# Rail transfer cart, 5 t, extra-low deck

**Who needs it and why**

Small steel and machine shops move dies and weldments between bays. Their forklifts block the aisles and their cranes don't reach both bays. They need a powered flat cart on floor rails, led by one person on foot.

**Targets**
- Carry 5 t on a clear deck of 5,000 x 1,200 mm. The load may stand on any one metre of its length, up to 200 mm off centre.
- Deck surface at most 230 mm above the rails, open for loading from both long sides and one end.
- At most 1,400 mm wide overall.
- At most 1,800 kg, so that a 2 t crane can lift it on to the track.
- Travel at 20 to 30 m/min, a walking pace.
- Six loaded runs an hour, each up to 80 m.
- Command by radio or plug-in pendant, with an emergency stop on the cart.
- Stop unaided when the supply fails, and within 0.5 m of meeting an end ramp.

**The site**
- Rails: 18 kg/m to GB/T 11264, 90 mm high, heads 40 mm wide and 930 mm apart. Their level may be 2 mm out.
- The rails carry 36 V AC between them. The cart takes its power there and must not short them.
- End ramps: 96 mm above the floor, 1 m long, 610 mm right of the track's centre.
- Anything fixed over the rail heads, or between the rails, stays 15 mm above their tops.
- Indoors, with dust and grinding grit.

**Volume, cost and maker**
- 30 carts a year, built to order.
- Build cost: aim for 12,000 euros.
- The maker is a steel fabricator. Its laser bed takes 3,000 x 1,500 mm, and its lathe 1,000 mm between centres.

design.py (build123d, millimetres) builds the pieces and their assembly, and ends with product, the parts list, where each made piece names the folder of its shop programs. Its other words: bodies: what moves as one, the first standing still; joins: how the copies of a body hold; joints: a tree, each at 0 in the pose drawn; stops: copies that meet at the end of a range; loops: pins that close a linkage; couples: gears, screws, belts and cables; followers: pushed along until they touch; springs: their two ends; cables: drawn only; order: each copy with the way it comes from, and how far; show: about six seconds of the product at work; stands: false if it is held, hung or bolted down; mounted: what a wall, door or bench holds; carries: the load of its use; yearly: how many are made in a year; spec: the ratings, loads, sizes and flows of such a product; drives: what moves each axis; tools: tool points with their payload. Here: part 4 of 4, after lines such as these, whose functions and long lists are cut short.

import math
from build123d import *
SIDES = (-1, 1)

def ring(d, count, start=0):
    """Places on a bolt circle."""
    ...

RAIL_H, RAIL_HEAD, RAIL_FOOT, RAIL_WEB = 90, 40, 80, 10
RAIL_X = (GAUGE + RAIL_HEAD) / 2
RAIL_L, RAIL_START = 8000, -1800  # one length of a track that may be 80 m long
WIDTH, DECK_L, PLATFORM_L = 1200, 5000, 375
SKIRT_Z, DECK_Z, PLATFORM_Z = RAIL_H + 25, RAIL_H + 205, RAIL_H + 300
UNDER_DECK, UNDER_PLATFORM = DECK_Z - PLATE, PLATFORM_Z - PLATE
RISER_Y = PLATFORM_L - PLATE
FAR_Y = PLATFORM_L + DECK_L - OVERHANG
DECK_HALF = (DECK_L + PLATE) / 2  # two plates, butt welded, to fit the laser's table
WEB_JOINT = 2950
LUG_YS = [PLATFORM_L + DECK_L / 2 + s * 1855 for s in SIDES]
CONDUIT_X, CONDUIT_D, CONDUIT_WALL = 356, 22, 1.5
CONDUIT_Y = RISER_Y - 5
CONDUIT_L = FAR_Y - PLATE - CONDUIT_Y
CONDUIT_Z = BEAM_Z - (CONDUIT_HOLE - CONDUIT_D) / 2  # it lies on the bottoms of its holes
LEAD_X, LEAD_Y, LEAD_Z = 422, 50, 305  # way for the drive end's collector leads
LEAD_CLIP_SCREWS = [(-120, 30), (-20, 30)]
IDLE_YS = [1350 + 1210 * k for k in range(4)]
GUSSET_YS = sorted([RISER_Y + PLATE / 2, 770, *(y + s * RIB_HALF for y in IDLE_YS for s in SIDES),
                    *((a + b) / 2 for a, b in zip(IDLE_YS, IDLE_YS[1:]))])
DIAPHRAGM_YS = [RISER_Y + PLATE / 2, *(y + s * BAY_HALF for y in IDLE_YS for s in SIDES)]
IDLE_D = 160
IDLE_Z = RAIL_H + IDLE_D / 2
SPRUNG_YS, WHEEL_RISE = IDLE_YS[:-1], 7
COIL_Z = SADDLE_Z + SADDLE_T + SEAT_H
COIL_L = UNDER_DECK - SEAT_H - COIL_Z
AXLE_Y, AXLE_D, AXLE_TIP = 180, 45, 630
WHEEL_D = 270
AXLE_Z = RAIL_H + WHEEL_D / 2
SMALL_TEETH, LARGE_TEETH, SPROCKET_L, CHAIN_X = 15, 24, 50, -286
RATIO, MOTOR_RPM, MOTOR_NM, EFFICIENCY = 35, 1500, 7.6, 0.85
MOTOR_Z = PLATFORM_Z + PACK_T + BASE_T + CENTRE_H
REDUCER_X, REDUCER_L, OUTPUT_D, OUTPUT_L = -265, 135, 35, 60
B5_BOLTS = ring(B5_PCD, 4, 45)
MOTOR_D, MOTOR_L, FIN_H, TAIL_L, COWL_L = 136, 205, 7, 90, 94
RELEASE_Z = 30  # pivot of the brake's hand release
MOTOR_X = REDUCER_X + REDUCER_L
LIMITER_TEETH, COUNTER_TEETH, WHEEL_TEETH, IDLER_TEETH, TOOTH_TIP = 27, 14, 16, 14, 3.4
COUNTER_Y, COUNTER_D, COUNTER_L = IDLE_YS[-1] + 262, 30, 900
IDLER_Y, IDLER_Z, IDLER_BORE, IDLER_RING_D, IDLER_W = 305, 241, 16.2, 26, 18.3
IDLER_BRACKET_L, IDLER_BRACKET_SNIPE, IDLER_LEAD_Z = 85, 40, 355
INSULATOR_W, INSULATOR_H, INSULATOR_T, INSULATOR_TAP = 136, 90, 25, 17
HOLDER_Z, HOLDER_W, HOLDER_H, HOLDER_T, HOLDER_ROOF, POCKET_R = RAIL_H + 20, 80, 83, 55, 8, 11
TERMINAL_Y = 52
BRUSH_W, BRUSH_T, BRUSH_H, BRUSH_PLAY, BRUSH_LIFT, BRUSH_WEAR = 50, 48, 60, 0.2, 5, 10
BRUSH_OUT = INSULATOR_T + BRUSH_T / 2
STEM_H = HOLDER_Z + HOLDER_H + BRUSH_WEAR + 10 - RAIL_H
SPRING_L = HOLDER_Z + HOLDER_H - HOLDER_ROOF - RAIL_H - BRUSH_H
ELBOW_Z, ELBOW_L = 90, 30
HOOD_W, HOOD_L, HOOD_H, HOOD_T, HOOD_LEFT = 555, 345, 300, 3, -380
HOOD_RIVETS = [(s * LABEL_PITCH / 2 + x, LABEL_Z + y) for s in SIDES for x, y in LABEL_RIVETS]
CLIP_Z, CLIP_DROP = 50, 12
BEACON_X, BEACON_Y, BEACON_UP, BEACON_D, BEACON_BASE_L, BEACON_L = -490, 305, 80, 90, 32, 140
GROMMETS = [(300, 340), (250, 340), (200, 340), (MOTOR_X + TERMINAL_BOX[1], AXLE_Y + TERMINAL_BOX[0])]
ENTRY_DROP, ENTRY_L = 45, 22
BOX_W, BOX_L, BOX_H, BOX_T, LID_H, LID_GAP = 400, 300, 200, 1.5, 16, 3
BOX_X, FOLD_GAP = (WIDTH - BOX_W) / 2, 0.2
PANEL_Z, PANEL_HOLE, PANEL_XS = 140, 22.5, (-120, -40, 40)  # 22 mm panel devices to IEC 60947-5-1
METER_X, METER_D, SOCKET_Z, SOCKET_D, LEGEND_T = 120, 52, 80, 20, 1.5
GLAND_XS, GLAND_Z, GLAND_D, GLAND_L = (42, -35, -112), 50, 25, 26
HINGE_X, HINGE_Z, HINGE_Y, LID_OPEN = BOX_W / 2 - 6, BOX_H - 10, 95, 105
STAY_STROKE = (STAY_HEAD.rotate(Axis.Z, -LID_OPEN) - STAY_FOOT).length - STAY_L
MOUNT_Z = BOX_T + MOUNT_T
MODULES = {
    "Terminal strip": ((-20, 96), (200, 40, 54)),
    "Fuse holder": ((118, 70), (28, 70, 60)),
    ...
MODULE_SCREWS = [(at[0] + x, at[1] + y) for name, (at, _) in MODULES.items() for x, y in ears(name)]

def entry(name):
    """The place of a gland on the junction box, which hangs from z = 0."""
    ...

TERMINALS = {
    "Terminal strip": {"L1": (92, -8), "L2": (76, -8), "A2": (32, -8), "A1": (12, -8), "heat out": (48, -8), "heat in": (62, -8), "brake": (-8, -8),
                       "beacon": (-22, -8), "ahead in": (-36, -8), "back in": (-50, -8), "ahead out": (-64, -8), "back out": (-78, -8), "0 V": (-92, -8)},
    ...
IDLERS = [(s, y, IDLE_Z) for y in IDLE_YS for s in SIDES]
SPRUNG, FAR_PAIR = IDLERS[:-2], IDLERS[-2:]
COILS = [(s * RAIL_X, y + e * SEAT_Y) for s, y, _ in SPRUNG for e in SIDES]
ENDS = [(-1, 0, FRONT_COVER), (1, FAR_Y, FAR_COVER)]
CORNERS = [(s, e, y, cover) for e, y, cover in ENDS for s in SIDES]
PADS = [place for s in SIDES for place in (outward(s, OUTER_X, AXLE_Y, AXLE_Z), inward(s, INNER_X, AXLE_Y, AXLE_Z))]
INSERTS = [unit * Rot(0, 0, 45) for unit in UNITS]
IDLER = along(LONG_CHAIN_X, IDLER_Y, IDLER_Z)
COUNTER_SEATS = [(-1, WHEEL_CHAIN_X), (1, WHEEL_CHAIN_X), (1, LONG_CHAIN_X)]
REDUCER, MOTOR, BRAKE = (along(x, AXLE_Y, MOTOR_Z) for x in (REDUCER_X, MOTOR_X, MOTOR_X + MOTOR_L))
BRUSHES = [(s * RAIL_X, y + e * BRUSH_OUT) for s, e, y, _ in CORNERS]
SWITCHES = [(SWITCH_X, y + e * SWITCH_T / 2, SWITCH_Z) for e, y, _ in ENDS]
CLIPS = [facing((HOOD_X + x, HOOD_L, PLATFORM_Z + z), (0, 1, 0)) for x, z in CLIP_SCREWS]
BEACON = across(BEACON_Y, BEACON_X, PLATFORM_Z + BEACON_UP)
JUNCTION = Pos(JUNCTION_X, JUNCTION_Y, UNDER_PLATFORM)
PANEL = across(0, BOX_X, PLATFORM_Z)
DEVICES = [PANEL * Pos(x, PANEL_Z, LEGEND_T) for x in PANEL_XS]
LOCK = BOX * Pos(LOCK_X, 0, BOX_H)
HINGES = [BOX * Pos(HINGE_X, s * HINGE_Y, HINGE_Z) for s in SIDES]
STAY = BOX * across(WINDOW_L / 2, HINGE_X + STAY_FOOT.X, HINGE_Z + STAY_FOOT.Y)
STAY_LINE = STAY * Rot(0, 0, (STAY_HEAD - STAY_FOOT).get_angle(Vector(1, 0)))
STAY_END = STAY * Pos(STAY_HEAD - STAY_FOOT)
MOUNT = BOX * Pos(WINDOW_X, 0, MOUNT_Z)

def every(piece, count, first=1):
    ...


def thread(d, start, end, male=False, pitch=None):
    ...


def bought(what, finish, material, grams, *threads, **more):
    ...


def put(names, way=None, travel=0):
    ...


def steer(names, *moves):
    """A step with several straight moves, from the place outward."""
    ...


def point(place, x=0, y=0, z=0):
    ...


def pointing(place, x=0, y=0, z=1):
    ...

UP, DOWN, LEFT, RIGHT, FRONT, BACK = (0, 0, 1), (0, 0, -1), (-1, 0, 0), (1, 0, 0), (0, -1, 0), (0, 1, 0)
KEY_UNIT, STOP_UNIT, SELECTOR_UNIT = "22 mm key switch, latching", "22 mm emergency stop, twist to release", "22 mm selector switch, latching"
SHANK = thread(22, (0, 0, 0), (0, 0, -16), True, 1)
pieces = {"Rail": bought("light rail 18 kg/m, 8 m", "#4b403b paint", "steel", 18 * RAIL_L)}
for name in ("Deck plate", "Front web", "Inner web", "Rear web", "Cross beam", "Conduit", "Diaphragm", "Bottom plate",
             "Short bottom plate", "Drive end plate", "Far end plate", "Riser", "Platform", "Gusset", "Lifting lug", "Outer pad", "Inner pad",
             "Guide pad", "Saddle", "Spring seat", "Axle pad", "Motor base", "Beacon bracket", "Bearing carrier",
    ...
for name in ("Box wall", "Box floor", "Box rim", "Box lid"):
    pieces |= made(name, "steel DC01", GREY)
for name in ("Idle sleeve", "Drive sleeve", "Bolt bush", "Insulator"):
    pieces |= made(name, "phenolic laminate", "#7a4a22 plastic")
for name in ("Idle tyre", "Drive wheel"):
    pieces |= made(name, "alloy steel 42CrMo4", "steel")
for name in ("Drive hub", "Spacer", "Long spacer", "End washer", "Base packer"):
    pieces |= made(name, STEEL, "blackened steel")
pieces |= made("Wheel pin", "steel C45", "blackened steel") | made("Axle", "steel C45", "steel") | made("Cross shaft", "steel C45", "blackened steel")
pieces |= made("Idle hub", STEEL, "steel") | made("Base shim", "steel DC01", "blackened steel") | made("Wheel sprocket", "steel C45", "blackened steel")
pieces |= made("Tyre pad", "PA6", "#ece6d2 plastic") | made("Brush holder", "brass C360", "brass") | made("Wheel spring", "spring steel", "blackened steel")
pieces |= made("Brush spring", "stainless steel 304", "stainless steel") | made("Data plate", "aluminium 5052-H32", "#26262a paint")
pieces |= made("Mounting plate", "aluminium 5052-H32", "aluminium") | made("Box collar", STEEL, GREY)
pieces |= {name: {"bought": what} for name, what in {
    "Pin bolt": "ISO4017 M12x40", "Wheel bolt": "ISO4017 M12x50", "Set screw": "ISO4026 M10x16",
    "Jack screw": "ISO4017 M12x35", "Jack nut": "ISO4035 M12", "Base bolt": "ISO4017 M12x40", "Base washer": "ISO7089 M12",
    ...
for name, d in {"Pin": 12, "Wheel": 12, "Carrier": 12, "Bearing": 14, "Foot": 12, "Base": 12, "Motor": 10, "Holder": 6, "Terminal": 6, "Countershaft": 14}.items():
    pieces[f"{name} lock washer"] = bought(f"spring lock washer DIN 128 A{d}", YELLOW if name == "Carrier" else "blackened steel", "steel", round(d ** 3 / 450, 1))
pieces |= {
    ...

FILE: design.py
    "Capacitor bank": bought("capacitor bank 4 x 33000 uF 63 V, 60 A of ripple at 100 Hz and 85 C, with bleed resistor", "#1c3c78 plastic", "aluminium", 1450),
    "Main contactor": bought("DC contactor 100 A with auxiliary contact, coil 24 V", "black plastic", "PA6", 440),
    "Controller": bought("one-quadrant PWM motor controller 120 A, 20 to 60 V in, 36 V out, with current limit and ramp", "#24262b paint", "aluminium", 1100),
    "Reversing contactor": bought("interlocked reversing contactor 100 A with auxiliary contacts, coils 24 V", "black plastic", "PA6", 800),
    "Converter": bought("DC converter 18 to 75 V in, 24 V 5 A out, fused", "aluminium", "aluminium", 260),
    "Radio receiver": bought("radio remote receiver 24 V with two command relays and a stop relay, and hand transmitter with two hold-to-run buttons and a stop button",
                             "#e0a010 plastic", "ABS", 300),
    "Stop relay": bought("self-holding stop relay 24 V 6 A with zero-position interlock and 3 s reversal delay", "#e0c020 plastic", "PA6", 120),
    "Legend plate": bought("legend plate for 22 mm devices", "black plastic", "ABS", 2),
    "Key switch": bought(KEY_UNIT, "chrome", "zinc", 35, SHANK),
    "Switch key": bought(KEY_UNIT, "nickel", "brass", 35),
    "Stop switch": bought(STOP_UNIT, "chrome", "zinc", 35, SHANK),
    "Stop mushroom": bought(STOP_UNIT, "#d8222e plastic", "PA6", 16),
    "Selector": bought(SELECTOR_UNIT, "chrome", "zinc", 35, SHANK),
    "Selector knob": bought(SELECTOR_UNIT, "black plastic", "PA6", 8),
    "Contact block": bought("change-over contact block 6 A with mounting collar", "black plastic", "PA6", 35, thread(22, (0, 0, 0), (0, 0, -15), pitch=1)),
    "Meter": bought("round panel voltmeter 52 mm, 0 to 60 V", "black plastic", "ABS", 70, thread(METER_D, (0, 0, 0), (0, 0, -30), True, 1.5)),
    "Meter ring": bought("meter clamp ring M52x1.5", "black plastic", "ABS", 8, thread(METER_D, (0, 0, 0), (0, 0, 8), pitch=1.5)),
    "Pendant socket": bought("4-pin flange socket 20 mm, 10 A, and plug-in pendant with two hold-to-run buttons and a stop button", "#55585c paint", "zinc", 35),
    "Gland": bought("cable gland M25x1.5", "black plastic", "PA6", 16, thread(GLAND_D, (0, 0, 0), (0, 0, -10), True, 1.5)),
    "Gland nut": bought("gland lock nut M25x1.5", "black plastic", "PA6", 3, thread(GLAND_D, (0, 0, 0), (0, 0, 6), pitch=1.5)),
}

# Bodies and joints
N_IDLE, N_SPRUNG = len(IDLERS), len(SPRUNG)
COVER_NAMES = every("Front cover", 2) + every("Far cover", 2)
SIDE_NAMES = [every("Front cover side", 2), ["Front cover side-3", "Front switch side-1"], every("Far cover side", 2), ["Far switch side-1", "Far cover side-3"]]
COVER_ANGLES = [*every("Front cover angle", 2), "Far cover angle-1", "Far switch angle-1"]
REFLECTORS = every("Front reflector", 2) + every("Far reflector", 2)
bodies = {
    "drive axle": [*every("Axle", 2), "Cross shaft-1", *every("Coupling", 2), *every("Coupling key", 4), *every("Coupling screw", 4),
                   "Axle sprocket-1", *every("Sprocket key", 2), *every("Wheel key", 2), *every("Drive hub", 2), *every("Drive sleeve", 2),
                   *every("Drive wheel", 2), *every("Bolt bush", 12), *every("Wheel washer", 12), *every("Wheel bolt", 12), "Set screw-1",
                   *every("Wheel lock washer", 12), *every("Bearing insert", 4), *every("Insert screw", 4), "Torque limiter-1", "Limiter screw-1"],
    "chain idler": ["Idler sprocket-1"],
    "countershaft": ["Countershaft-1", *(name for part in ("sprocket", "key", "set screw") for name in every(f"Countershaft {part}", 3)),
                     *every("Countershaft insert", 2), *every("Countershaft insert screw", 2)],
    "reducer output": ["Reducer output-1", "Output key-1", "Motor sprocket-1", "Output set screw-1"],
    "motor rotor": ["Motor rotor-1", "Motor key-1", "Reducer input-1", "Brake disc-1", "Fan-1"],
    "brake lever": ["Brake lever-1"],
    **{f"saddle {k}": [*(f"{name}-{k}" for name in ("Saddle", "Wheel pin", "Inner ring", "Spacer", "End washer", "Pin lock washer", "Pin bolt")),
                       f"Inner ring-{k + N_IDLE}", f"Spacer-{k + N_IDLE}", f"Spacer-{k + N_IDLE + N_SPRUNG}", *every("Spring seat", 2, 2 * k - 1)]
       for k in range(1, N_SPRUNG + 1)},
    **{f"idle wheel {k}": [f"{name}-{k}" for name in ("Idle tyre", "Idle sleeve", "Idle hub", "Tyre pad", "Circlip", "Outer ring")] + [f"Outer ring-{k + N_IDLE}"]
       for k in range(1, N_IDLE + 1)},
    **{f"brush {k}": [f"Brush-{k}", f"Stem nut-{k}"] for k in range(1, 5)},
    **{f"limit lever {k}": [f"Limit lever-{k}"] for k in (1, 2)},
    "lid": ["Box lid-1", "Lid seal-1", *every("Hinge leaf", 2), "Lock body-1", "Lock nut-1", "Stay head-1"],
    "stay arm": ["Stay arm-1"],
    "stay slide": ["Stay slide-1"],
    "lock": ["Lock barrel-1", "Lock cam-1", "Cam screw-1"],
    "key": ["Switch key-1"],
    "stop button": ["Stop mushroom-1"],
    "selector": ["Selector knob-1"],
}
for k in (1, 2):
    bodies[f"idle wheel {N_SPRUNG + k}"] += [f"Wheel sprocket-{k}", *every("Sprocket screw with thread lock", 6, 6 * k - 5)]


def joint(name, kind, at, axis, on="cart", **more):
    return {"name": name, "type": kind, "on": on, "moves": name, "at": list(at), "axis": list(axis), **more}


def rolling(d):
    """Degrees about +x for each mm that a wheel rolls toward +y."""
    return round(-360 / (math.pi * d), 4)


# The track may be 80 m long. The range is what the 8 m drawn allow, and the site's ramps, which trip the limit switches, are left out
TRAVEL = [RAIL_START + 200, RAIL_START + RAIL_L - FAR_Y - 200]
joints = [
    {"name": "travel", "type": "slide", "on": "track", "moves": "cart", "at": [0, AXLE_Y, RAIL_H], "axis": BACK, "range": TRAVEL, "lifts_off": True},
    joint("drive axle", "hinge", (0, AXLE_Y, AXLE_Z), RIGHT),
    joint("chain idler", "hinge", point(IDLER), RIGHT),
    joint("countershaft", "hinge", (0, COUNTER_Y, IDLE_Z), RIGHT),
    joint("reducer output", "hinge", (REDUCER_X, AXLE_Y, MOTOR_Z), RIGHT),
    joint("motor rotor", "hinge", (MOTOR_X, AXLE_Y, MOTOR_Z), RIGHT),
    joint("brake lever", "hinge", point(BRAKE, z=RELEASE_Z), UP, range=[0, 10], holds_by="hand"),
    *(joint(f"saddle {k}", "slide", (s * RAIL_X, y, z), UP, range=[0, WHEEL_RISE]) for k, (s, y, z) in enumerate(SPRUNG, 1)),
    *(joint(f"idle wheel {k}", "hinge", (s * RAIL_X, y, z), RIGHT, on=f"saddle {k}" if y in SPRUNG_YS else "cart") for k, (s, y, z) in enumerate(IDLERS, 1)),
    *(joint(f"brush {k}", "slide", (x, y, HOLDER_Z), UP, range=[-BRUSH_WEAR, BRUSH_LIFT]) for k, (x, y) in enumerate(BRUSHES, 1)),
    *(joint(f"limit lever {k}", "hinge", at, RIGHT, range=[-45, 45], holds_by=[f"Limit switch-{k}", f"Limit lever-{k}"]) for k, at in enumerate(SWITCHES, 1)),
    joint("lid", "hinge", point(HINGES[0]), BACK, range=[0, LID_OPEN], after={"lock": 90}, holds_by=["Stay arm-1", "Stay slide-1"]),
    joint("stay arm", "hinge", point(STAY), FRONT),
    joint("stay slide", "slide", point(STAY), pointing(STAY_LINE, 1, 0, 0), on="stay arm", range=[0, STAY_STROKE]),
    joint("lock", "hinge", point(LOCK), UP, on="lid", range=[0, 90], holds_by=["Lock body-1", "Lock barrel-1"]),
    joint("key", "hinge", point(DEVICES[0]), FRONT, range=[0, 45], holds_by=["Key switch-1", "Switch key-1"]),
    joint("stop button", "slide", point(DEVICES[1]), BACK, range=[0, 4], holds_by=["Stop switch-1", "Stop mushroom-1"]),
    joint("selector", "hinge", point(DEVICES[2]), FRONT, range=[0, 90], holds_by=["Selector-1", "Selector knob-1"]),
]
couples = [
    {"follows": "drive axle", "drive": "travel", "between": ["Drive wheel-1", "Rail-1"], "friction": True, "ratio": rolling(WHEEL_D)},
    {"follows": "reducer output", "drive": "drive axle", "between": ["Motor sprocket-1", "Axle sprocket-1"], "belt": "Chain-1", "ratio": LARGE_TEETH / SMALL_TEETH},
    {"follows": "motor rotor", "drive": "reducer output", "ratio": -RATIO, "between": ["Reducer input-1", "Reducer output-1"], "unit": True},
    {"follows": "countershaft", "drive": "drive axle", "between": ["Countershaft sprocket-3", "Torque limiter-1"], "belt": "Long chain-1",
     "ratio": LIMITER_TEETH / COUNTER_TEETH},
    {"follows": "chain idler", "drive": "drive axle", "between": ["Idler sprocket-1", "Torque limiter-1"], "belt": "Long chain-1", "crossed": True,
     "ratio": -LIMITER_TEETH / IDLER_TEETH},
    *({"follows": f"idle wheel {N_SPRUNG + k}", "drive": "countershaft", "between": [f"Wheel sprocket-{k}", f"Countershaft sprocket-{k}"],
       "belt": f"Wheel chain-{k}", "ratio": COUNTER_TEETH / WHEEL_TEETH} for k in (1, 2)),
]
GEARING = RATIO * LARGE_TEETH / SMALL_TEETH
PULL = round(MOTOR_NM * GEARING * EFFICIENCY / (WHEEL_D / 2000), -1)
SPEED = round(MOTOR_RPM / 60 / GEARING * math.pi * WHEEL_D)


# Joins: the frame is MAG welded, the covers and the box are TIG welded
def web(side, y, outer):
    k = 1 + (side > 0)
    return f"{'Rear' if outer else 'Inner rear'} web-{k}" if y > WEB_JOINT else f"{'Front' if outer else 'Inner'} web-{k}"


def deck(y):
    return f"Deck plate-{1 + (y > RISER_Y + DECK_HALF)}"


def numbered(piece, ys, first=1):
    """Name, side and y of the copies that stand in pairs along the frame."""
    return [(f"{piece}-{k}", s, y) for k, (y, s) in enumerate(((y, s) for y in ys for s in SIDES), first)]


BEAMS = list(zip(every("Cross beam", len(GUSSET_YS)), GUSSET_YS))
OUTER_PADS = numbered("Guide pad", SPRUNG_YS) + numbered("Outer pad", IDLE_YS[-1:])
INNER_PADS = numbered("Guide pad", SPRUNG_YS, N_SPRUNG + 1) + numbered("Inner pad", IDLE_YS[-1:])
UPPER_SEATS = every("Spring seat", len(COILS), len(COILS) + 1)
DIAPHRAGMS = numbered("Diaphragm", DIAPHRAGM_YS[:-1]) + numbered("Notched diaphragm", DIAPHRAGM_YS[-1:])
BOTTOMS = numbered("Short bottom plate", [RISER_Y]) + numbered("Bottom plate", IDLE_YS[:-1])
RIBS = numbered("Gusset", GUSSET_YS) + numbered("Lifting lug", LUG_YS)
FRONT_WEBS, REAR_WEBS = ([web(s, y, outer) for outer in (0, 1) for s in SIDES] for y in (0, FAR_Y))
# Gussets, lugs and diaphragms are welded to the deck too; only their seams on the webs are listed
welds = [
    ("Deck plate-1", "Deck plate-2"), ("Riser-1", "Deck plate-1"), ("Far end plate-1", "Deck plate-2"),
    *((name, plate) for name in FRONT_WEBS for plate in ("Deck plate-1", "Drive end plate-1", "Platform-1", "Riser-1")),
    *((name, plate) for name in REAR_WEBS for plate in ("Deck plate-2", "Far end plate-1")),
    *zip(FRONT_WEBS, REAR_WEBS),
    *((name, other) for name, y in BEAMS for other in (deck(y), web(-1, y, 0), web(1, y, 0))),
    *((name, other) for name in every("Conduit", 2) for other in ("Far end plate-1", "Cross beam-1")),
    *(("Chain tube-1", BEAMS[k][0]) for k in (1, -1)), *(("Chain tube-2", name) for name, _ in BEAMS[1:]),
    *(("Idler bracket-1", other) for other in ("Cross beam-1", "Riser-1", "Platform-1")),
    *((f"Guard side-{k}", f"Guard band-{(k + 1) // 2}") for k in range(1, 5)),
    *((name, web(s, y, outer)) for name, s, y in DIAPHRAGMS + BOTTOMS for outer in (0, 1)),
    *((name, web(s, y, 1)) for name, s, y in RIBS),
    *((name, web(s, y, 1)) for name, s, y in OUTER_PADS),
    *((name, web(s, y, 0)) for name, s, y in INNER_PADS),
    *((name, deck(y)) for name, (_, y) in zip(UPPER_SEATS, COILS)),
    *((f"Spring seat-{k}", f"Saddle-{(k + 1) // 2}") for k in range(1, len(COILS) + 1)),
    *zip(every("Axle pad", 4), [web(s, 0, outer) for s in SIDES for outer in (1, 0)]),
    *(("Platform-1", other) for other in ("Drive end plate-1", "Riser-1", "Beacon bracket-1")),
    *((name, other) for name, angle, sides in zip(COVER_NAMES, COVER_ANGLES, SIDE_NAMES) for other in (angle, *sides)),
    *((name, side) for name in ("Hood-1", "Hood back-1") for side in ("Hood left side-1", "Hood right side-1")),
    ("Hood-1", "Hood back-1"), ("Hood left side-1", "Hood side angle-1"), ("Hood back-1", "Hood back angle-1"),
    ("Box wall-1", "Box floor-1"), ("Box wall-1", "Box rim-1"), ("Box floor-1", "Box rim-1"), ("Box collar-1", "Box rim-1"),
    *((f"Hinge post-{k}", "Box rim-1") for k in (1, 2)), *((f"Hinge leaf-{k}", "Box lid-1") for k in (1, 2)),
    ("Stay foot-1", "Box collar-1"), ("Stay head-1", "Box lid-1"),
]
presses = [
    *((f"Idle sleeve-{k}", f"{other}-{k}") for k in range(1, N_IDLE + 1) for other in ("Idle tyre", "Idle hub")),
    *((f"Outer ring-{k + n}", f"Idle hub-{k}") for k in range(1, N_IDLE + 1) for n in (0, N_IDLE)),
    *((f"Drive sleeve-{k}", f"{other}-{k}") for k in (1, 2) for other in ("Drive wheel", "Drive hub")),
    *zip(every("Drive hub", 2), every("Axle", 2)),
    *zip(every("Conduit bush", 4), [*every("Conduit", 2), "Far end plate-1", "Far end plate-1"]),
    ("Reducer input-1", "Motor rotor-1"),  # a keyed k6 transition fit
]
joins = [
    *([a, b, "weld"] for a, b in welds),
    *([a, b, "press"] for a, b in presses),
    *([a, b, "snap"] for a, b in zip(every("Circlip", N_IDLE), every("Idle hub", N_IDLE))),  # spread with pliers, not pushed over the hub
    *([a, b, "glue"] for a, b in [*zip(REFLECTORS, COVER_NAMES), ("Lid seal-1", "Box lid-1")]),
]


# Order of assembly
def by_side(items, way, travel):
    """A step for each side's copies; way is that of the right side."""
    return [put([name for name, s, _ in items if s == side], (side * way[0], way[1], way[2]), travel) for side in SIDES]


def group(name, steps, way, travel):
    return [{"group": name, "steps": steps}, put("@" + name, way, travel)]


def fasten(way, travel, *sets):
    return [put(names, way, travel) for names in sets]


def bolting(name, count, first=1):
    return [every(f"{name} {part}", count, first) for part in ("washer", "lock washer", "bolt")]


def frame_steps():
    """Welded upside down on the deck plates, with the pads held in line on dummy pins and a dummy axle; then turned over for the platform."""
    return [
        put("Deck plate-1"), put("Deck plate-2", BACK, 50), put(FRONT_WEBS[:2], DOWN, 150), put(REAR_WEBS[:2], DOWN, 50),
        *by_side(INNER_PADS, DOWN, 200), put(UPPER_SEATS, DOWN, 50), put([name for name, _ in BEAMS], DOWN, 200),
        put(FRONT_WEBS[2:], DOWN, 150), put(REAR_WEBS[2:], DOWN, 50),
        put([name for name, _, _ in DIAPHRAGMS], DOWN, 200), put([name for name, _, _ in BOTTOMS], DOWN, 50),
        *by_side(OUTER_PADS, RIGHT, 80), *by_side(RIBS, RIGHT, 80), put(every("Axle pad", 4), DOWN, 250),
        put(every("Conduit", 2), BACK, CONDUIT_L + 20), put("Chain tube-1", BACK, CONDUIT_L), put("Chain tube-2", DOWN, 60), put("Far end plate-1", BACK, 50),
        put("Riser-1", UP, 120), put("Drive end plate-1", FRONT, 50), put("Platform-1", UP, 50), put("Beacon bracket-1", UP, 50),
        put("Idler bracket-1", DOWN, 280),
    ]


def idle_wheel_steps(k, side):
    """Once tyre, sleeve and hub are pressed together, the wheel goes back to the lathe for its bearing seats. The inner bearing is pressed to
    its shoulder; the outer one follows under a plate on both its rings, until it meets the spacer."""
    out, back, far = (side, 0, 0), (-side, 0, 0), k + N_IDLE
    wheel = [put(f"Idle tyre-{k}"), *fasten(back, 100, f"Idle sleeve-{k}", f"Idle hub-{k}"), put([f"Outer ring-{k}", f"Inner ring-{k}"], back, 45),
             *fasten(out, 80, f"Spacer-{k}", [f"Outer ring-{far}", f"Inner ring-{far}"]), *fasten(out, 20, f"Tyre pad-{k}", f"Circlip-{k}")]
    if k <= N_SPRUNG:
        saddle = [put(f"Saddle-{k}"), put(every("Spring seat", 2, 2 * k - 1), UP, 120), *group(f"idle wheel {k}", wheel, UP, 160),
                  *fasten(UP, 150, f"Spacer-{far}", every("Wheel spring", 2, 2 * k - 1))]
        steps = [*group(f"saddle {k}", saddle, DOWN, 200), put(f"Spacer-{far + N_SPRUNG}", back, 40)]
    else:
        n = k - N_SPRUNG
        wheel += fasten(back, 60, f"Wheel sprocket-{n}", every("Sprocket screw with thread lock", 6, 6 * n - 5), f"Long spacer-{n}")
        steps = group(f"idle wheel {k}", wheel, DOWN, 200)
    bolt = [put(f"Pin bolt-{k}"), *fasten(out, 45, f"Pin lock washer-{k}", f"End washer-{k}")]
    return [*steps, put(f"Wheel pin-{k}", out, 220), {"group": f"pin bolt {k}", "steps": bolt}, steer(f"@pin bolt {k}", (-27 * side, 0, 0), (0, 0, -100))]


def bearing_steps(k, way):
    """The flange bearing k on its carrier."""
    return [put([f"Flange bearing-{k}", f"Bearing insert-{k}"], way, 90), *fasten(way, 55, *bolting("Bearing", 4, 4 * k - 3))]


def axle_steps(k, side):
    """The wheel is pressed on from the outer end, up to the collar; everything else slides on from the inner end."""
    out, back, bolts = (side, 0, 0), (-side, 0, 0), 6 * k - 5
    wheel = [put(f"Drive wheel-{k}"), *fasten(back, 130, f"Drive sleeve-{k}", f"Drive hub-{k}"),
             *fasten(back, 60, every("Bolt bush", 6, bolts), *bolting("Wheel", 6, bolts))]
    sprocket, screw = ("Axle sprocket-1", "Set screw-1") if side < 0 else ("Torque limiter-1", "Limiter screw-1")
    return [put(f"Axle-{k}"), put(f"Wheel key-{k}", UP, 20), *group(f"drive wheel {k}", wheel, out, 250),
            *group(f"inner bearing {k}", [put(f"Bearing carrier-{2 * k}"), *bearing_steps(2 * k, back)], back, 210),
            put(f"Sprocket key-{k}", UP, 20), put(sprocket, back, 130), put(screw, DOWN, 30), put(f"Coupling key-{2 * k}", UP, 20)]


def wheelset_steps():
    steps = [put("Cross shaft-1")]
    for k, side in enumerate(SIDES, 1):
        out = (side, 0, 0)
        steps += [put(f"Coupling key-{2 * k - 1}", UP, 20), put(f"Coupling-{k}", out, 70), *group(f"axle {k}", axle_steps(k, side), out, 70),
                  put(every("Coupling screw", 2, 2 * k - 1), DOWN, 30)]
    return steps


def carrier_steps():
    """The inserts are locked only when all carriers are tight, so that no bearing is strained."""
    steps = []
    for k, pad in enumerate(PADS, 1):
        way = pointing(pad)
        if k % 2:
            steps += [put(f"Bearing carrier-{k}", way, 90), *fasten(way, 45, *bolting("Carrier", 4, 4 * k - 3)), *bearing_steps(k, way)]
        else:
            steps += [steer(names, (38 * way[0], 0, 0), (0, 50 * s * way[0], 0), (0, 0, -250)) for s in SIDES for names in bolting("Carrier", 2, 4 * k - 2 + s)]
    return steps + [put(f"Insert screw-{k}", pointing(insert, 0, -1, 0), 160) for k, insert in enumerate(INSERTS, 1)]


def drive_steps():
    motor = [put(["Motor stator-1", "Motor rotor-1", "Brake disc-1", "Brake plate-1", "Brake coil-1", "Brake lever-1", "Fan-1"]),
             *fasten(UP, 90, "Fan cowl-1", "Motor key-1"), put("Fan cowl-2", DOWN, 90)]
    unit = [put("Motor base-1"), *fasten(UP, 40, every("Jack nut", 4), every("Jack screw", 4)),
            put(["Reducer case-1", "Reducer output-1", "Reducer input-1"], UP, 50), *fasten(UP, 40, *bolting("Foot", 4)), *group("motor", motor, RIGHT, 60),
            *(steer(f"Motor {part}-{k}", (30, 0, 0), pointing(MOTOR, x, 0, 0)) for k, (x, _) in enumerate(B5_BOLTS, 1) for part in ("lock washer", "bolt")),
            put("Output key-1", UP, 20), put("Motor sprocket-1", LEFT, 70), put("Output set screw-1", DOWN, 30)]
    return [*fasten(UP, 20, every("Base shim", 2), every("Base packer", 2)),
            *group("geared motor", unit, UP, 200), *fasten(UP, 45, *bolting("Base", 4)), {"put": ["Chain-1"], "in_place": "opened"}]


def far_drive_steps():
    """The countershaft is lifted in with its bearings loose on it, and drawn back until the short chains are snug; the inserts are locked last."""
    shaft = [put("Countershaft-1")]
    for k, (side, _) in reversed(list(enumerate(COUNTER_SEATS, 1))):
        out = (side, 0, 0)
        if k < len(COUNTER_SEATS):
            shaft.append(put([f"Countershaft bearing-{k}", f"Countershaft insert-{k}"], out, 120))
        shaft += [put(f"Countershaft key-{k}", BACK, 20), put(f"Countershaft sprocket-{k}", out, 180), put(f"Countershaft set screw-{k}", BACK, 20)]
    steps = group("countershaft", shaft, DOWN, 150)
    for k, side in enumerate(SIDES, 1):
        steps += [*(steer(every(f"Countershaft {part}", 2, 2 * k - 1), (side * 50, 0, 0), (0, 0, -100)) for part in ("washer", "bolt")),
                  *fasten((-side, 0, 0), 25, every("Countershaft washer", 2, 2 * k + 3), every("Countershaft lock washer", 2, 2 * k - 1),
                          every("Countershaft nut", 2, 2 * k - 1))]
    idler = [put("Idler bolt-1"), *fasten(LEFT, 70, ["Idler sprocket-1", "Idler ring-1"], "Idler washer-1", "Idler washer-2")]
    return [*steps, put(every("Countershaft insert screw", 2), DOWN, 60), {"put": every("Wheel chain", 2), "in_place": "opened"},
            {"group": "idler", "steps": idler}, steer("@idler", (38, 0, 0), (0, 0, -200)), *fasten(LEFT, 30, "Idler washer-3", "Idler nut-1"),
            {"put": ["Long chain-1"], "in_place": "threaded"}]


def guard_steps(k, end):
    half = [put(f"Guard band-{k}"), put(every("Guard side", 2, 2 * k - 1), UP, 240)]
    return [{"group": f"guard {k}", "steps": half}, steer(f"@guard {k}", (0, 30 * end, 0), (0, 39 * end, -15), (120, 0, 0), (0, 0, -280)),
            put(every("Guard screw", 2, 2 * k - 1), DOWN, 280)]


def collector_steps(k, end):
    out, screws = (0, end, 0), 4 * k - 3
    holder = [put(f"Brush holder-{k}"), put(f"Brush spring-{k}", DOWN, 90), put(f"Brush-{k}", DOWN, 120), put(f"Stem nut-{k}", UP, 20),
              *fasten(out, 20, f"Cable lug-{k}", f"Terminal lock washer-{k}", f"Terminal bolt-{k}")]
    return [*fasten(out, 40, f"Insulator-{k}", every("Insulator washer", 4, screws), every("Insulator bolt", 4, screws)),
            *group(f"collector {k}", holder, out, 60), *fasten(out, 60, every("Holder lock washer", 4, screws), every("Holder screw", 4, screws))]


def cover_steps(k, end):
    out = (0, end, 0)
    cover = [put(COVER_NAMES[k - 1]), put(SIDE_NAMES[k - 1], DOWN, 240), put(COVER_ANGLES[k - 1], UP, 20), put(REFLECTORS[k - 1], out, 20)]
    return [*group(f"cover {k}", cover, out, 120), put(every("Cover screw", 2, 2 * k - 1), out, 20)]


def hood_steps():
    hood = [put("Hood-1"), *fasten(LEFT, 30, "Hood left side-1", "Hood side angle-1"), put("Hood right side-1", RIGHT, 30),
            *fasten(BACK, 30, "Hood back-1", "Hood back angle-1"), *fasten(LEFT, 20, every("Data plate", 2), every("Rivet", len(HOOD_RIVETS)))]
    return [*group("hood", hood, UP, 320), put(every("Hood screw", 4), UP, 20), *fasten(BACK, 20, every("Cable clip", len(CLIPS)), every("Clip screw", len(CLIPS)))]


def box_steps():
    # The hinges and the stay are welded on before the powder coat, and the box is fitted out with its lid open; the lid is listed last
    lid = [put("Box lid-1")]
    shell = [put("Box floor-1"), put("Box wall-1", FRONT, 320), *fasten(UP, 20, "Box rim-1", "Box collar-1"),
             put(every("Legend plate", 3), FRONT, 20), put(["Key switch-1", "Switch key-1"], FRONT, 30), put(["Stop switch-1", "Stop mushroom-1"], FRONT, 30),
             put(["Selector-1", "Selector knob-1"], FRONT, 30), put(every("Gland", 3), BACK, 20), steer(every("Gland nut", 3), (0, -40, 0), (0, 0, 200))]
    plate = [put("Mounting plate-1"), put([f"{name}-1" for name in MODULES], UP, 100), put(every("Module screw", len(MODULE_SCREWS)), UP, 100)]
    lid += [put(["Hinge post-1", "Hinge leaf-1"], DOWN, 30), put(["Hinge post-2", "Hinge leaf-2"], DOWN, 30),
            put([f"Stay {part}-1" for part in ("foot", "arm", "slide", "head")], DOWN, 50), put(["Lock body-1", "Lock barrel-1"], UP, 30), *fasten(DOWN, 30, "Lock nut-1")]
    return [*group("box", shell, UP, 60), *group("switchgear", plate, UP, 200), put(every("Box screw", 4), UP, 200),
            *fasten(FRONT, 20, "Pendant socket-1", every("Socket screw", 4)), steer(every("Socket nut", 4), (0, 30, 0), (0, 0, 150)),
            steer(every("Contact block", 3), (0, 30, 0), (0, 0, 100)), put("Meter-1", FRONT, 50), steer("Meter ring-1", (0, 45, 0), (0, 0, 100)),
            *group("lid", lid, UP, 40),
            {"put": ["Lid seal-1"], "in_place": "wound"},  # stuck round the open lid from its roll
            *fasten(DOWN, 12, "Lock cam-1", "Cam screw-1")]


cart_steps = [
    *frame_steps(),
    put(every("Grommet", len(GROMMETS)), UP, 20), put(every("Lead grommet", 2), FRONT, 20),
    *(steer(f"Lead grommet-{k}", (-20 * s, 0, 0), (0, 0, -220)) for k, s in enumerate(SIDES, 3)), steer("Lead grommet-5", (20, 0, 0), (0, 0, -260)),
    steer(every("Conduit bush", 2), (0, -20, 0), (0, 0, -150)), put(every("Conduit bush", 2, 3), BACK, 20),
    *(step for k, (s, _, _) in enumerate(IDLERS, 1) for step in idle_wheel_steps(k, s)),
    *fasten(DOWN, 280, "Junction box-1", every("Junction screw", 2), every("Lead clip", 2), every("Lead clip screw", 2)),
    *group("wheelset", wheelset_steps(), DOWN, 300), *carrier_steps(), *drive_steps(), *guard_steps(1, -1), *guard_steps(2, 1),
    *far_drive_steps(),
    *(step for k, (_, e, _, _) in enumerate(CORNERS, 1) for step in collector_steps(k, e)),
    *(step for k, (e, _, _) in enumerate(ENDS, 1)
      for step in fasten((0, e, 0), 40, [f"Limit switch-{k}", f"Limit lever-{k}"], every("Switch screw", 2, 2 * k - 1))),
    *(step for k, (_, e, _, _) in enumerate(CORNERS, 1) for step in cover_steps(k, e)),
    *box_steps(), *hood_steps(),
    put(["Beacon base-1", "Beacon lens-1"], FRONT, 40), put(every("Beacon screw", 3), BACK, 20),
]
order = [put(every("Rail", 2)), *group("cart", cart_steps, UP, 100)]


def names_in(steps):
    return [name for step in steps for name in (names_in(step["steps"]) if "group" in step else step["put"]) if name[0] != "@"]


moving = {name for body in bodies.values() for name in body}
bodies = {"track": every("Rail", 2), "cart": [name for name in names_in(cart_steps) if name not in moving], **bodies}

# Supply: 36 V AC from the floor transformer on the two rails, so nothing on the cart needs an earth. The bridge draws pulses: 26 A rms with the
#   load rolling (600 W), 60 to 68 A at the motor's full 1500 W, and 100 A for the seconds at the controller's limit. Two brushes on each
#   rail, 16 mm2 leads to the junction box, and two 16 mm2 cores in a sleeve through gland 1 to 125 A terminals, the 80 A fuse and the rectifier.
# DC link, 49 V idle and about 42 V at full load: rectifier and 132 mF, which hold the ripple to 2 V and carry 24 A rolling and 50 to 59 A at full
#   load, against their 60 A; a choke would pull the link under the motor's 36 V. Then main contactor, controller (36 V out, 42 A, limited to
#   63 A, 10 s ramp), reversing contactor, and the yellow cable through gland 2 to the motor. The controller takes nothing back from the motor.
# 24 V DC, 5 A (3 A used) from the converter, which shares the link's minus and, with the meter, the 6 A fuse.
# Stop chain: key switch, stop button, the motor's thermal switch (two cores of the yellow cable) and the selector, which feeds either the radio
#   receiver or pin 1 of the pendant's socket. It comes back through the receiver's stop relay, which also drops when the signal is lost, or
#   through the pendant's own mushroom on pin 4, to the stop relay and the main contactor's coil. Once it has dropped, the stop relay picks up
#   only while both commands are off, so that neither a reset nor the rails' return starts the cart.
# Commands: "ahead" and "back" from the receiver or pins 2 and 3 pass the stop relay and the limit switch of their own direction (control cable
#   in gland 3, junction box), and feed both the controller's input and the reversing contactor's coil, which so opens without current.
#   The stop relay passes the opposite command only after its delay, when the loaded cart stands still.
#   The receiver's aerial leaves the steel box beside the control cable. There is no encoder.
# Brake, 24 V 0.8 A, and beacon, 0.4 A: through auxiliary contacts of the main and the reversing contactor in series, so that a stop, a limit
#   switch or a released button closes the brake. Its torque ring is set to 3 N m, 1.24 kN at the rails, which stop the loaded cart in 0.38 m
#   without a skid. The hand release can't be left off; for a long tow the chain is opened, and then the cart can't be driven either.
#   The site's ramps begin 0.5 m before the end of travel and are 1 m long, so that the lever stays on them and the cart can only back off.
# Cables with several cores are drawn as one, and end at the back of the terminal strip
def cable(d, colour, corners, starts_on="cart"):
    """A cable through corners, each rounded to a little over three diameters."""
    corners = [Vector(c) for c in corners]
    ways = [(b - a).normalized() for a, b in zip(corners, corners[1:])]
    stations = [(corners[0], ways[0])]
    for corner, before, after in zip(corners[1:], ways, ways[1:]):
        reach = 3.2 * d * math.tan(math.radians(before.get_angle(after)) / 2)
        stations += [(corner - before * reach, before), (corner + after * reach, after)]
    stations.append((corners[-1], ways[-1]))
    through = [["cart" if k else starts_on, [round(v, 2) for v in at], [round(v, 4) for v in way]] for k, (at, way) in enumerate(stations)]
    return {"d": d, "finish": colour + " rubber", "through": through}


def into(name, straight):
    """The last two corners of a cable that enters the junction box by that gland."""
    return [point(JUNCTION * entry(name), z=ENTRY_L + reach) for reach in (straight, 0)]


def over_chain(name, level, dy):
    """The corners of a lead from the right conduit, up through the idler bracket's grommet and on to its gland."""
    y, last = IDLER_Y + dy, into(name, 40)
    return [(CONDUIT_X, y, level), (CONDUIT_X, y, IDLER_LEAD_Z), (last[0][0], y, IDLER_LEAD_Z), *last]


def collector_cables(side, end, face):
    """The lead from a brush holder to the junction box, and the braid from the brush to that holder."""
    x, out, z = side * RAIL_X, face + end * (INSULATOR_T + HOLDER_T + 5), HOLDER_Z + TERMINAL_Y
    name = "left lead" if side < 0 else "right lead"
    if end < 0:
        level = LEAD_Z - 4
        way = [(x, out, z + 28), (x, out, level), (side * LEAD_X, out, level), (side * LEAD_X, LEAD_Y, level), (side * 365, LEAD_Y, level)]
        y, high = LEAD_CLIP_SCREWS[0][1] - CLIP_DROP, UNDER_PLATFORM - 5.5
        if side < 0:
            way += [(-335, y, level), (-240, y, level), (-170, y, high), (10, y, high)]
        way += into(name, 15)
    else:
        level, pipe, last = CONDUIT_Z - 3.5, side * CONDUIT_X, into("far " + name, 40)
        way = [(x - side * 28, out, z), (pipe, out, z), (pipe, out, level)]
        way += over_chain("far " + name, level, -4) if side > 0 else [(pipe, CONDUIT_Y - 45, level), (last[0][0], CONDUIT_Y - 45, level), *last]
    stem, top = face + end * BRUSH_OUT, RAIL_H + STEM_H
    braid = [(x, stem, top), (x, stem, top + 22), (x + side * 18, out + end * 20, top + 22), (x, out + end * 20, z), (x, out + end, z)]
    return [cable(8, "black", way), cable(3, "#b87333", braid, f"brush {2 + end + (side > 0)}")]


def terminal(name):
    """The top of a module's stud, as "module: stud", or the back of a panel device, with the way that a wire leaves it."""
    if name in PANEL_TERMINALS:
        return Vector(PANEL_TERMINALS[name]), Vector(BACK)
    module, stud = name.split(": ")
    (x, y), size = MODULES[module]
    u, v = TERMINALS[module][stud]
    return Vector(point(MOUNT, x + u, y + v, size[2])), Vector(UP)

def box_wire(d, colour, start, end, level):
    """A wire inside the control box, which runs across at that level above the mounting plate."""
    (a, leaves), (b, arrives), z = terminal(start), terminal(end), PLATFORM_Z + MOUNT_Z + level
    turns = [Vector(p.X, p.Y, z) if way.Z else p + way * 25 for p, way in ((a, leaves), (b, arrives))]
    return cable(d, colour, [a, *turns, b])


PANEL_TERMINALS = {
    **{f"{name} {k}": point(device, x, 0, -LEGEND_T - BOX_T - 46) for name, device in zip(("key", "stop", "selector"), DEVICES) for k, x in ((1, -6), (2, 6))},
    "selector 3": point(DEVICES[2], 0, -11, -LEGEND_T - BOX_T - 46),
    "meter +": point(PANEL, METER_X + 10, PANEL_Z, -40), "meter -": point(PANEL, METER_X - 10, PANEL_Z, -40),
    **{f"socket {k}": point(PANEL, METER_X + x, SOCKET_Z + y, -14) for k, (x, y) in enumerate(ring(9, 4, 90), 1)},
}
SUPPLY_WIRES = [  # 16 mm2
    ("brown", "Terminal strip: L1", "Fuse holder: in", 88), ("brown", "Fuse holder: out", "Rectifier: AC1", 86), ("blue", "Terminal strip: L2", "Rectifier: AC2", 92),
    ("red", "Rectifier: +", "Capacitor bank: +", 140), ("black", "Rectifier: -", "Capacitor bank: -", 138),
]
POWER_WIRES = [  # 10 mm2
    ("red", "Capacitor bank: +", "Main contactor: in", 136), ("red", "Main contactor: out", "Controller: B+", 102), ("black", "Capacitor bank: -", "Controller: B-", 138),
    ("red", "Controller: M+", "Reversing contactor: +", 92), ("black", "Controller: M-", "Reversing contactor: -", 116),
    ("red", "Reversing contactor: A1", "Terminal strip: A1", 110), ("black", "Reversing contactor: A2", "Terminal strip: A2", 90),
]
CONTROL_WIRES = [
    ("red", "Capacitor bank: +", "Control fuse: in", 122), ("red", "Control fuse: out", "Converter: +", 54), ("black", "Controller: B-", "Converter: -", 62),
    ("red", "meter +", "Control fuse: out", 142), ("black", "meter -", "Rectifier: -", 44),
    ("red", "key 1", "Converter: 24 V", 112), ("red", "key 2", "stop 1", 0),
    ("red", "stop 2", "Terminal strip: heat out", 62), ("red", "selector 1", "Terminal strip: heat in", 146),
    ("red", "selector 2", "Radio receiver: 24 V", 76), ("black", "Radio receiver: 0 V", "Converter: 0 V", 84), ("red", "selector 3", "socket 1", 0),
    ("red", "Radio receiver: stop", "Stop relay: radio", 98), ("red", "socket 4", "Stop relay: pendant", 86),
    ("red", "Stop relay: coil", "Main contactor: coil", 80), ("black", "Stop relay: 0 V", "Main contactor: coil 0", 134),
    ("black", "Main contactor: coil 0", "Terminal strip: 0 V", 84),
    ("white", "socket 2", "Stop relay: ahead", 64), ("white", "Radio receiver: ahead", "Stop relay: ahead", 144),
    ("grey", "socket 3", "Stop relay: back", 60), ("grey", "Radio receiver: back", "Stop relay: back", 78),
    ("white", "Stop relay: ahead out", "Terminal strip: ahead out", 72), ("grey", "Stop relay: back out", "Terminal strip: back out", 130),
    ("white", "Terminal strip: ahead in", "Reversing contactor: ahead", 90), ("white", "Reversing contactor: ahead", "Controller: ahead", 98),
    ("grey", "Terminal strip: back in", "Reversing contactor: back", 78), ("grey", "Reversing contactor: back", "Controller: back", 102),
    ("black", "Reversing contactor: coils 0", "Converter: 0 V", 86), ("black", "Terminal strip: 0 V", "Converter: 0 V", 84),
    ("red", "Converter: 24 V", "Main contactor: aux in", 128), ("red", "Main contactor: aux out", "Reversing contactor: aux in", 78),
    ("red", "Reversing contactor: aux out", "Terminal strip: brake", 80), ("red", "Reversing contactor: aux out", "Terminal strip: beacon", 80),
]
STRIP_BACK = BOX_L / 2 + MODULES["Terminal strip"][0][1] + MODULES["Terminal strip"][1][1] / 2
GLAND_WAYS = [[(BOX_X + x, y, PLATFORM_Z + GLAND_Z) for y in (STRIP_BACK, BOX_L + 86)] for x in GLAND_XS]
SUPPLY_HOLE, MOTOR_HOLE, CONTROL_HOLE, HOOD_HOLE = GROMMETS
BEACON_LEAD_Y, BEACON_LEAD_Z = HOOD_L + 4.5, PLATFORM_Z + CLIP_Z - CLIP_DROP
AERIAL, AERIAL_X, AERIAL_UP = terminal("Radio receiver: aerial")[0], BOX_X + GLAND_XS[2] + 5.7, 44
BRAKE_X, ENTRY_Z = MOTOR_X + MOTOR_L + 34, UNDER_PLATFORM - ENTRY_DROP
ELBOWS = [Vector(x - ELBOW_L, y, z + ELBOW_Z) for x, y, z in SWITCHES]
cables = [
    *(lead for s, e, y, _ in CORNERS for lead in collector_cables(s, e, y)),
    cable(14, "black", [*GLAND_WAYS[0], (*SUPPLY_HOLE, PLATFORM_Z + 30), (*SUPPLY_HOLE, ENTRY_Z), (SUPPLY_HOLE[0], IDLER_Y - 40, ENTRY_Z),
                        *into("supply", 30)]),
    cable(13, "#d8c020", [*GLAND_WAYS[1], (*MOTOR_HOLE, PLATFORM_Z + 80), (*MOTOR_HOLE, ENTRY_Z - 30), (*HOOD_HOLE, ENTRY_Z - 30), (*HOOD_HOLE, MOTOR_Z - 58)]),
    cable(9, "black", [*GLAND_WAYS[2], *((CONTROL_HOLE[0] + 4, CONTROL_HOLE[1] - 3, z) for z in (PLATFORM_Z + 30, ENTRY_Z)), *into("control", 30)]),
    cable(5, "black", [(HOOD_HOLE[0] + 40, HOOD_HOLE[1], MOTOR_Z), (BRAKE_X, HOOD_HOLE[1], MOTOR_Z), (BRAKE_X, AXLE_Y + 60, MOTOR_Z)]),
    cable(6, "black", [point(BEACON, 31, -31, 16), (HOOD_LEFT - 65, BEACON_Y - 16, BEACON_LEAD_Z - 3), (HOOD_LEFT - 20, BEACON_LEAD_Y, BEACON_LEAD_Z),
                       (HOOD_LEFT + HOOD_W - 4, BEACON_LEAD_Y, BEACON_LEAD_Z),
                       *((CONTROL_HOLE[0] - 4, CONTROL_HOLE[1] + 6, z) for z in (BEACON_LEAD_Z, ENTRY_Z)), *into("beacon", 30)]),
    cable(6, "grey", [ELBOWS[0], ELBOWS[0] - (20, 0, 0), (LEAD_X + 40, -32, LEAD_Z + 6), (LEAD_X, -32, LEAD_Z + 6), (LEAD_X, LEAD_Y, LEAD_Z + 6),
                      (365, LEAD_Y, LEAD_Z + 6), *into("limit", 15)]),
    cable(6, "grey", [ELBOWS[1], ELBOWS[1] - (60, 0, 0), (CONDUIT_X, FAR_Y + 30, CONDUIT_Z + 4.5), *over_chain("far limit", CONDUIT_Z + 4.5, 5)]),
    cable(2, "black", [AERIAL, AERIAL + (0, 0, AERIAL_UP), (AERIAL_X, STRIP_BACK + 12, AERIAL.Z + AERIAL_UP), (AERIAL_X, STRIP_BACK + 12, PLATFORM_Z + GLAND_Z),
                       (AERIAL_X, BOX_L + 90, PLATFORM_Z + GLAND_Z), (CONTROL_HOLE[0] + 20, CONTROL_HOLE[1] + 18, PLATFORM_Z + 36)]),
    *(box_wire(7, *wire) for wire in SUPPLY_WIRES),
    *(box_wire(6, *wire) for wire in POWER_WIRES),
    *(box_wire(2.4, *wire) for wire in CONTROL_WIRES),
]


def run_to(y):
    return {"move": {"travel": y, **{f"idle wheel {k}": round(y * rolling(IDLE_D), 1) for k in range(1, N_SPRUNG + 1)}}, "seconds": 3.5}


product = {
    "name": "Rail transfer cart",
    "yearly": 30,
    "pieces": pieces,
    "bodies": bodies,
    "joins": joins,
    "joints": joints,
    "loops": [{"between": ["stay slide", "lid"], "at": point(STAY_END), "axis": list(BACK)}],
    "couples": couples,
    "stops": [
        *({"joint": f"brush {k}", "at": at, "between": [f"{piece}-{k}", f"Brush holder-{k}"]}
          for k in range(1, 5) for at, piece in ((-BRUSH_WEAR, "Stem nut"), (BRUSH_LIFT, "Brush"))),
        *({"joint": f"saddle {k}", "at": at, "between": [f"Wheel pin-{k}", f"Guide pad-{k}"]} for k in range(1, N_SPRUNG + 1) for at in (0, WHEEL_RISE)),
        {"joint": "lid", "at": LID_OPEN, "between": ["Stay slide-1", "Stay arm-1"]},
    ],
    "followers": [{"joint": f"brush {k}", "between": [f"Brush-{k}", f"Rail-{1 + (s > 0)}"], "toward": -1} for k, (s, _, _, _) in enumerate(CORNERS, 1)],
    "springs": [
        *({"copy": f"Brush spring-{k}", "from": [f"brush {k}", [x, y, RAIL_H + BRUSH_H]], "to": ["cart", [x, y, RAIL_H + BRUSH_H + SPRING_L]]}
          for k, (x, y) in enumerate(BRUSHES, 1)),
        *({"copy": f"Wheel spring-{k}", "from": [f"saddle {(k + 1) // 2}", [x, y, COIL_Z]], "to": ["cart", [x, y, COIL_Z + COIL_L]]}
          for k, (x, y) in enumerate(COILS, 1)),
    ],
    "drives": [{"joint": "travel", "by": ["Motor stator-1", "Motor rotor-1"], "rated": PULL, "peak": 1.5 * PULL, "speed": SPEED, "brake": True}],
    "tools": [{"on": "Deck plate-1", "at": [0, PLATFORM_L + DECK_L / 2 - 10, DECK_Z], "payload_kg": 5000}],
    "carries": [{"on": every("Deck plate", 2), "newtons": 49050}],
    "cables": cables,
    "order": order,
    "show": [{"light": True, "seconds": 0.5}, run_to(-1200), run_to(0)],
    "stands": False,
    "mounted": every("Rail", 2),
    "spec": {"grams": 1500000 + 2 * 18 * RAIL_L, "volts": 36, "watts": 1500},
}
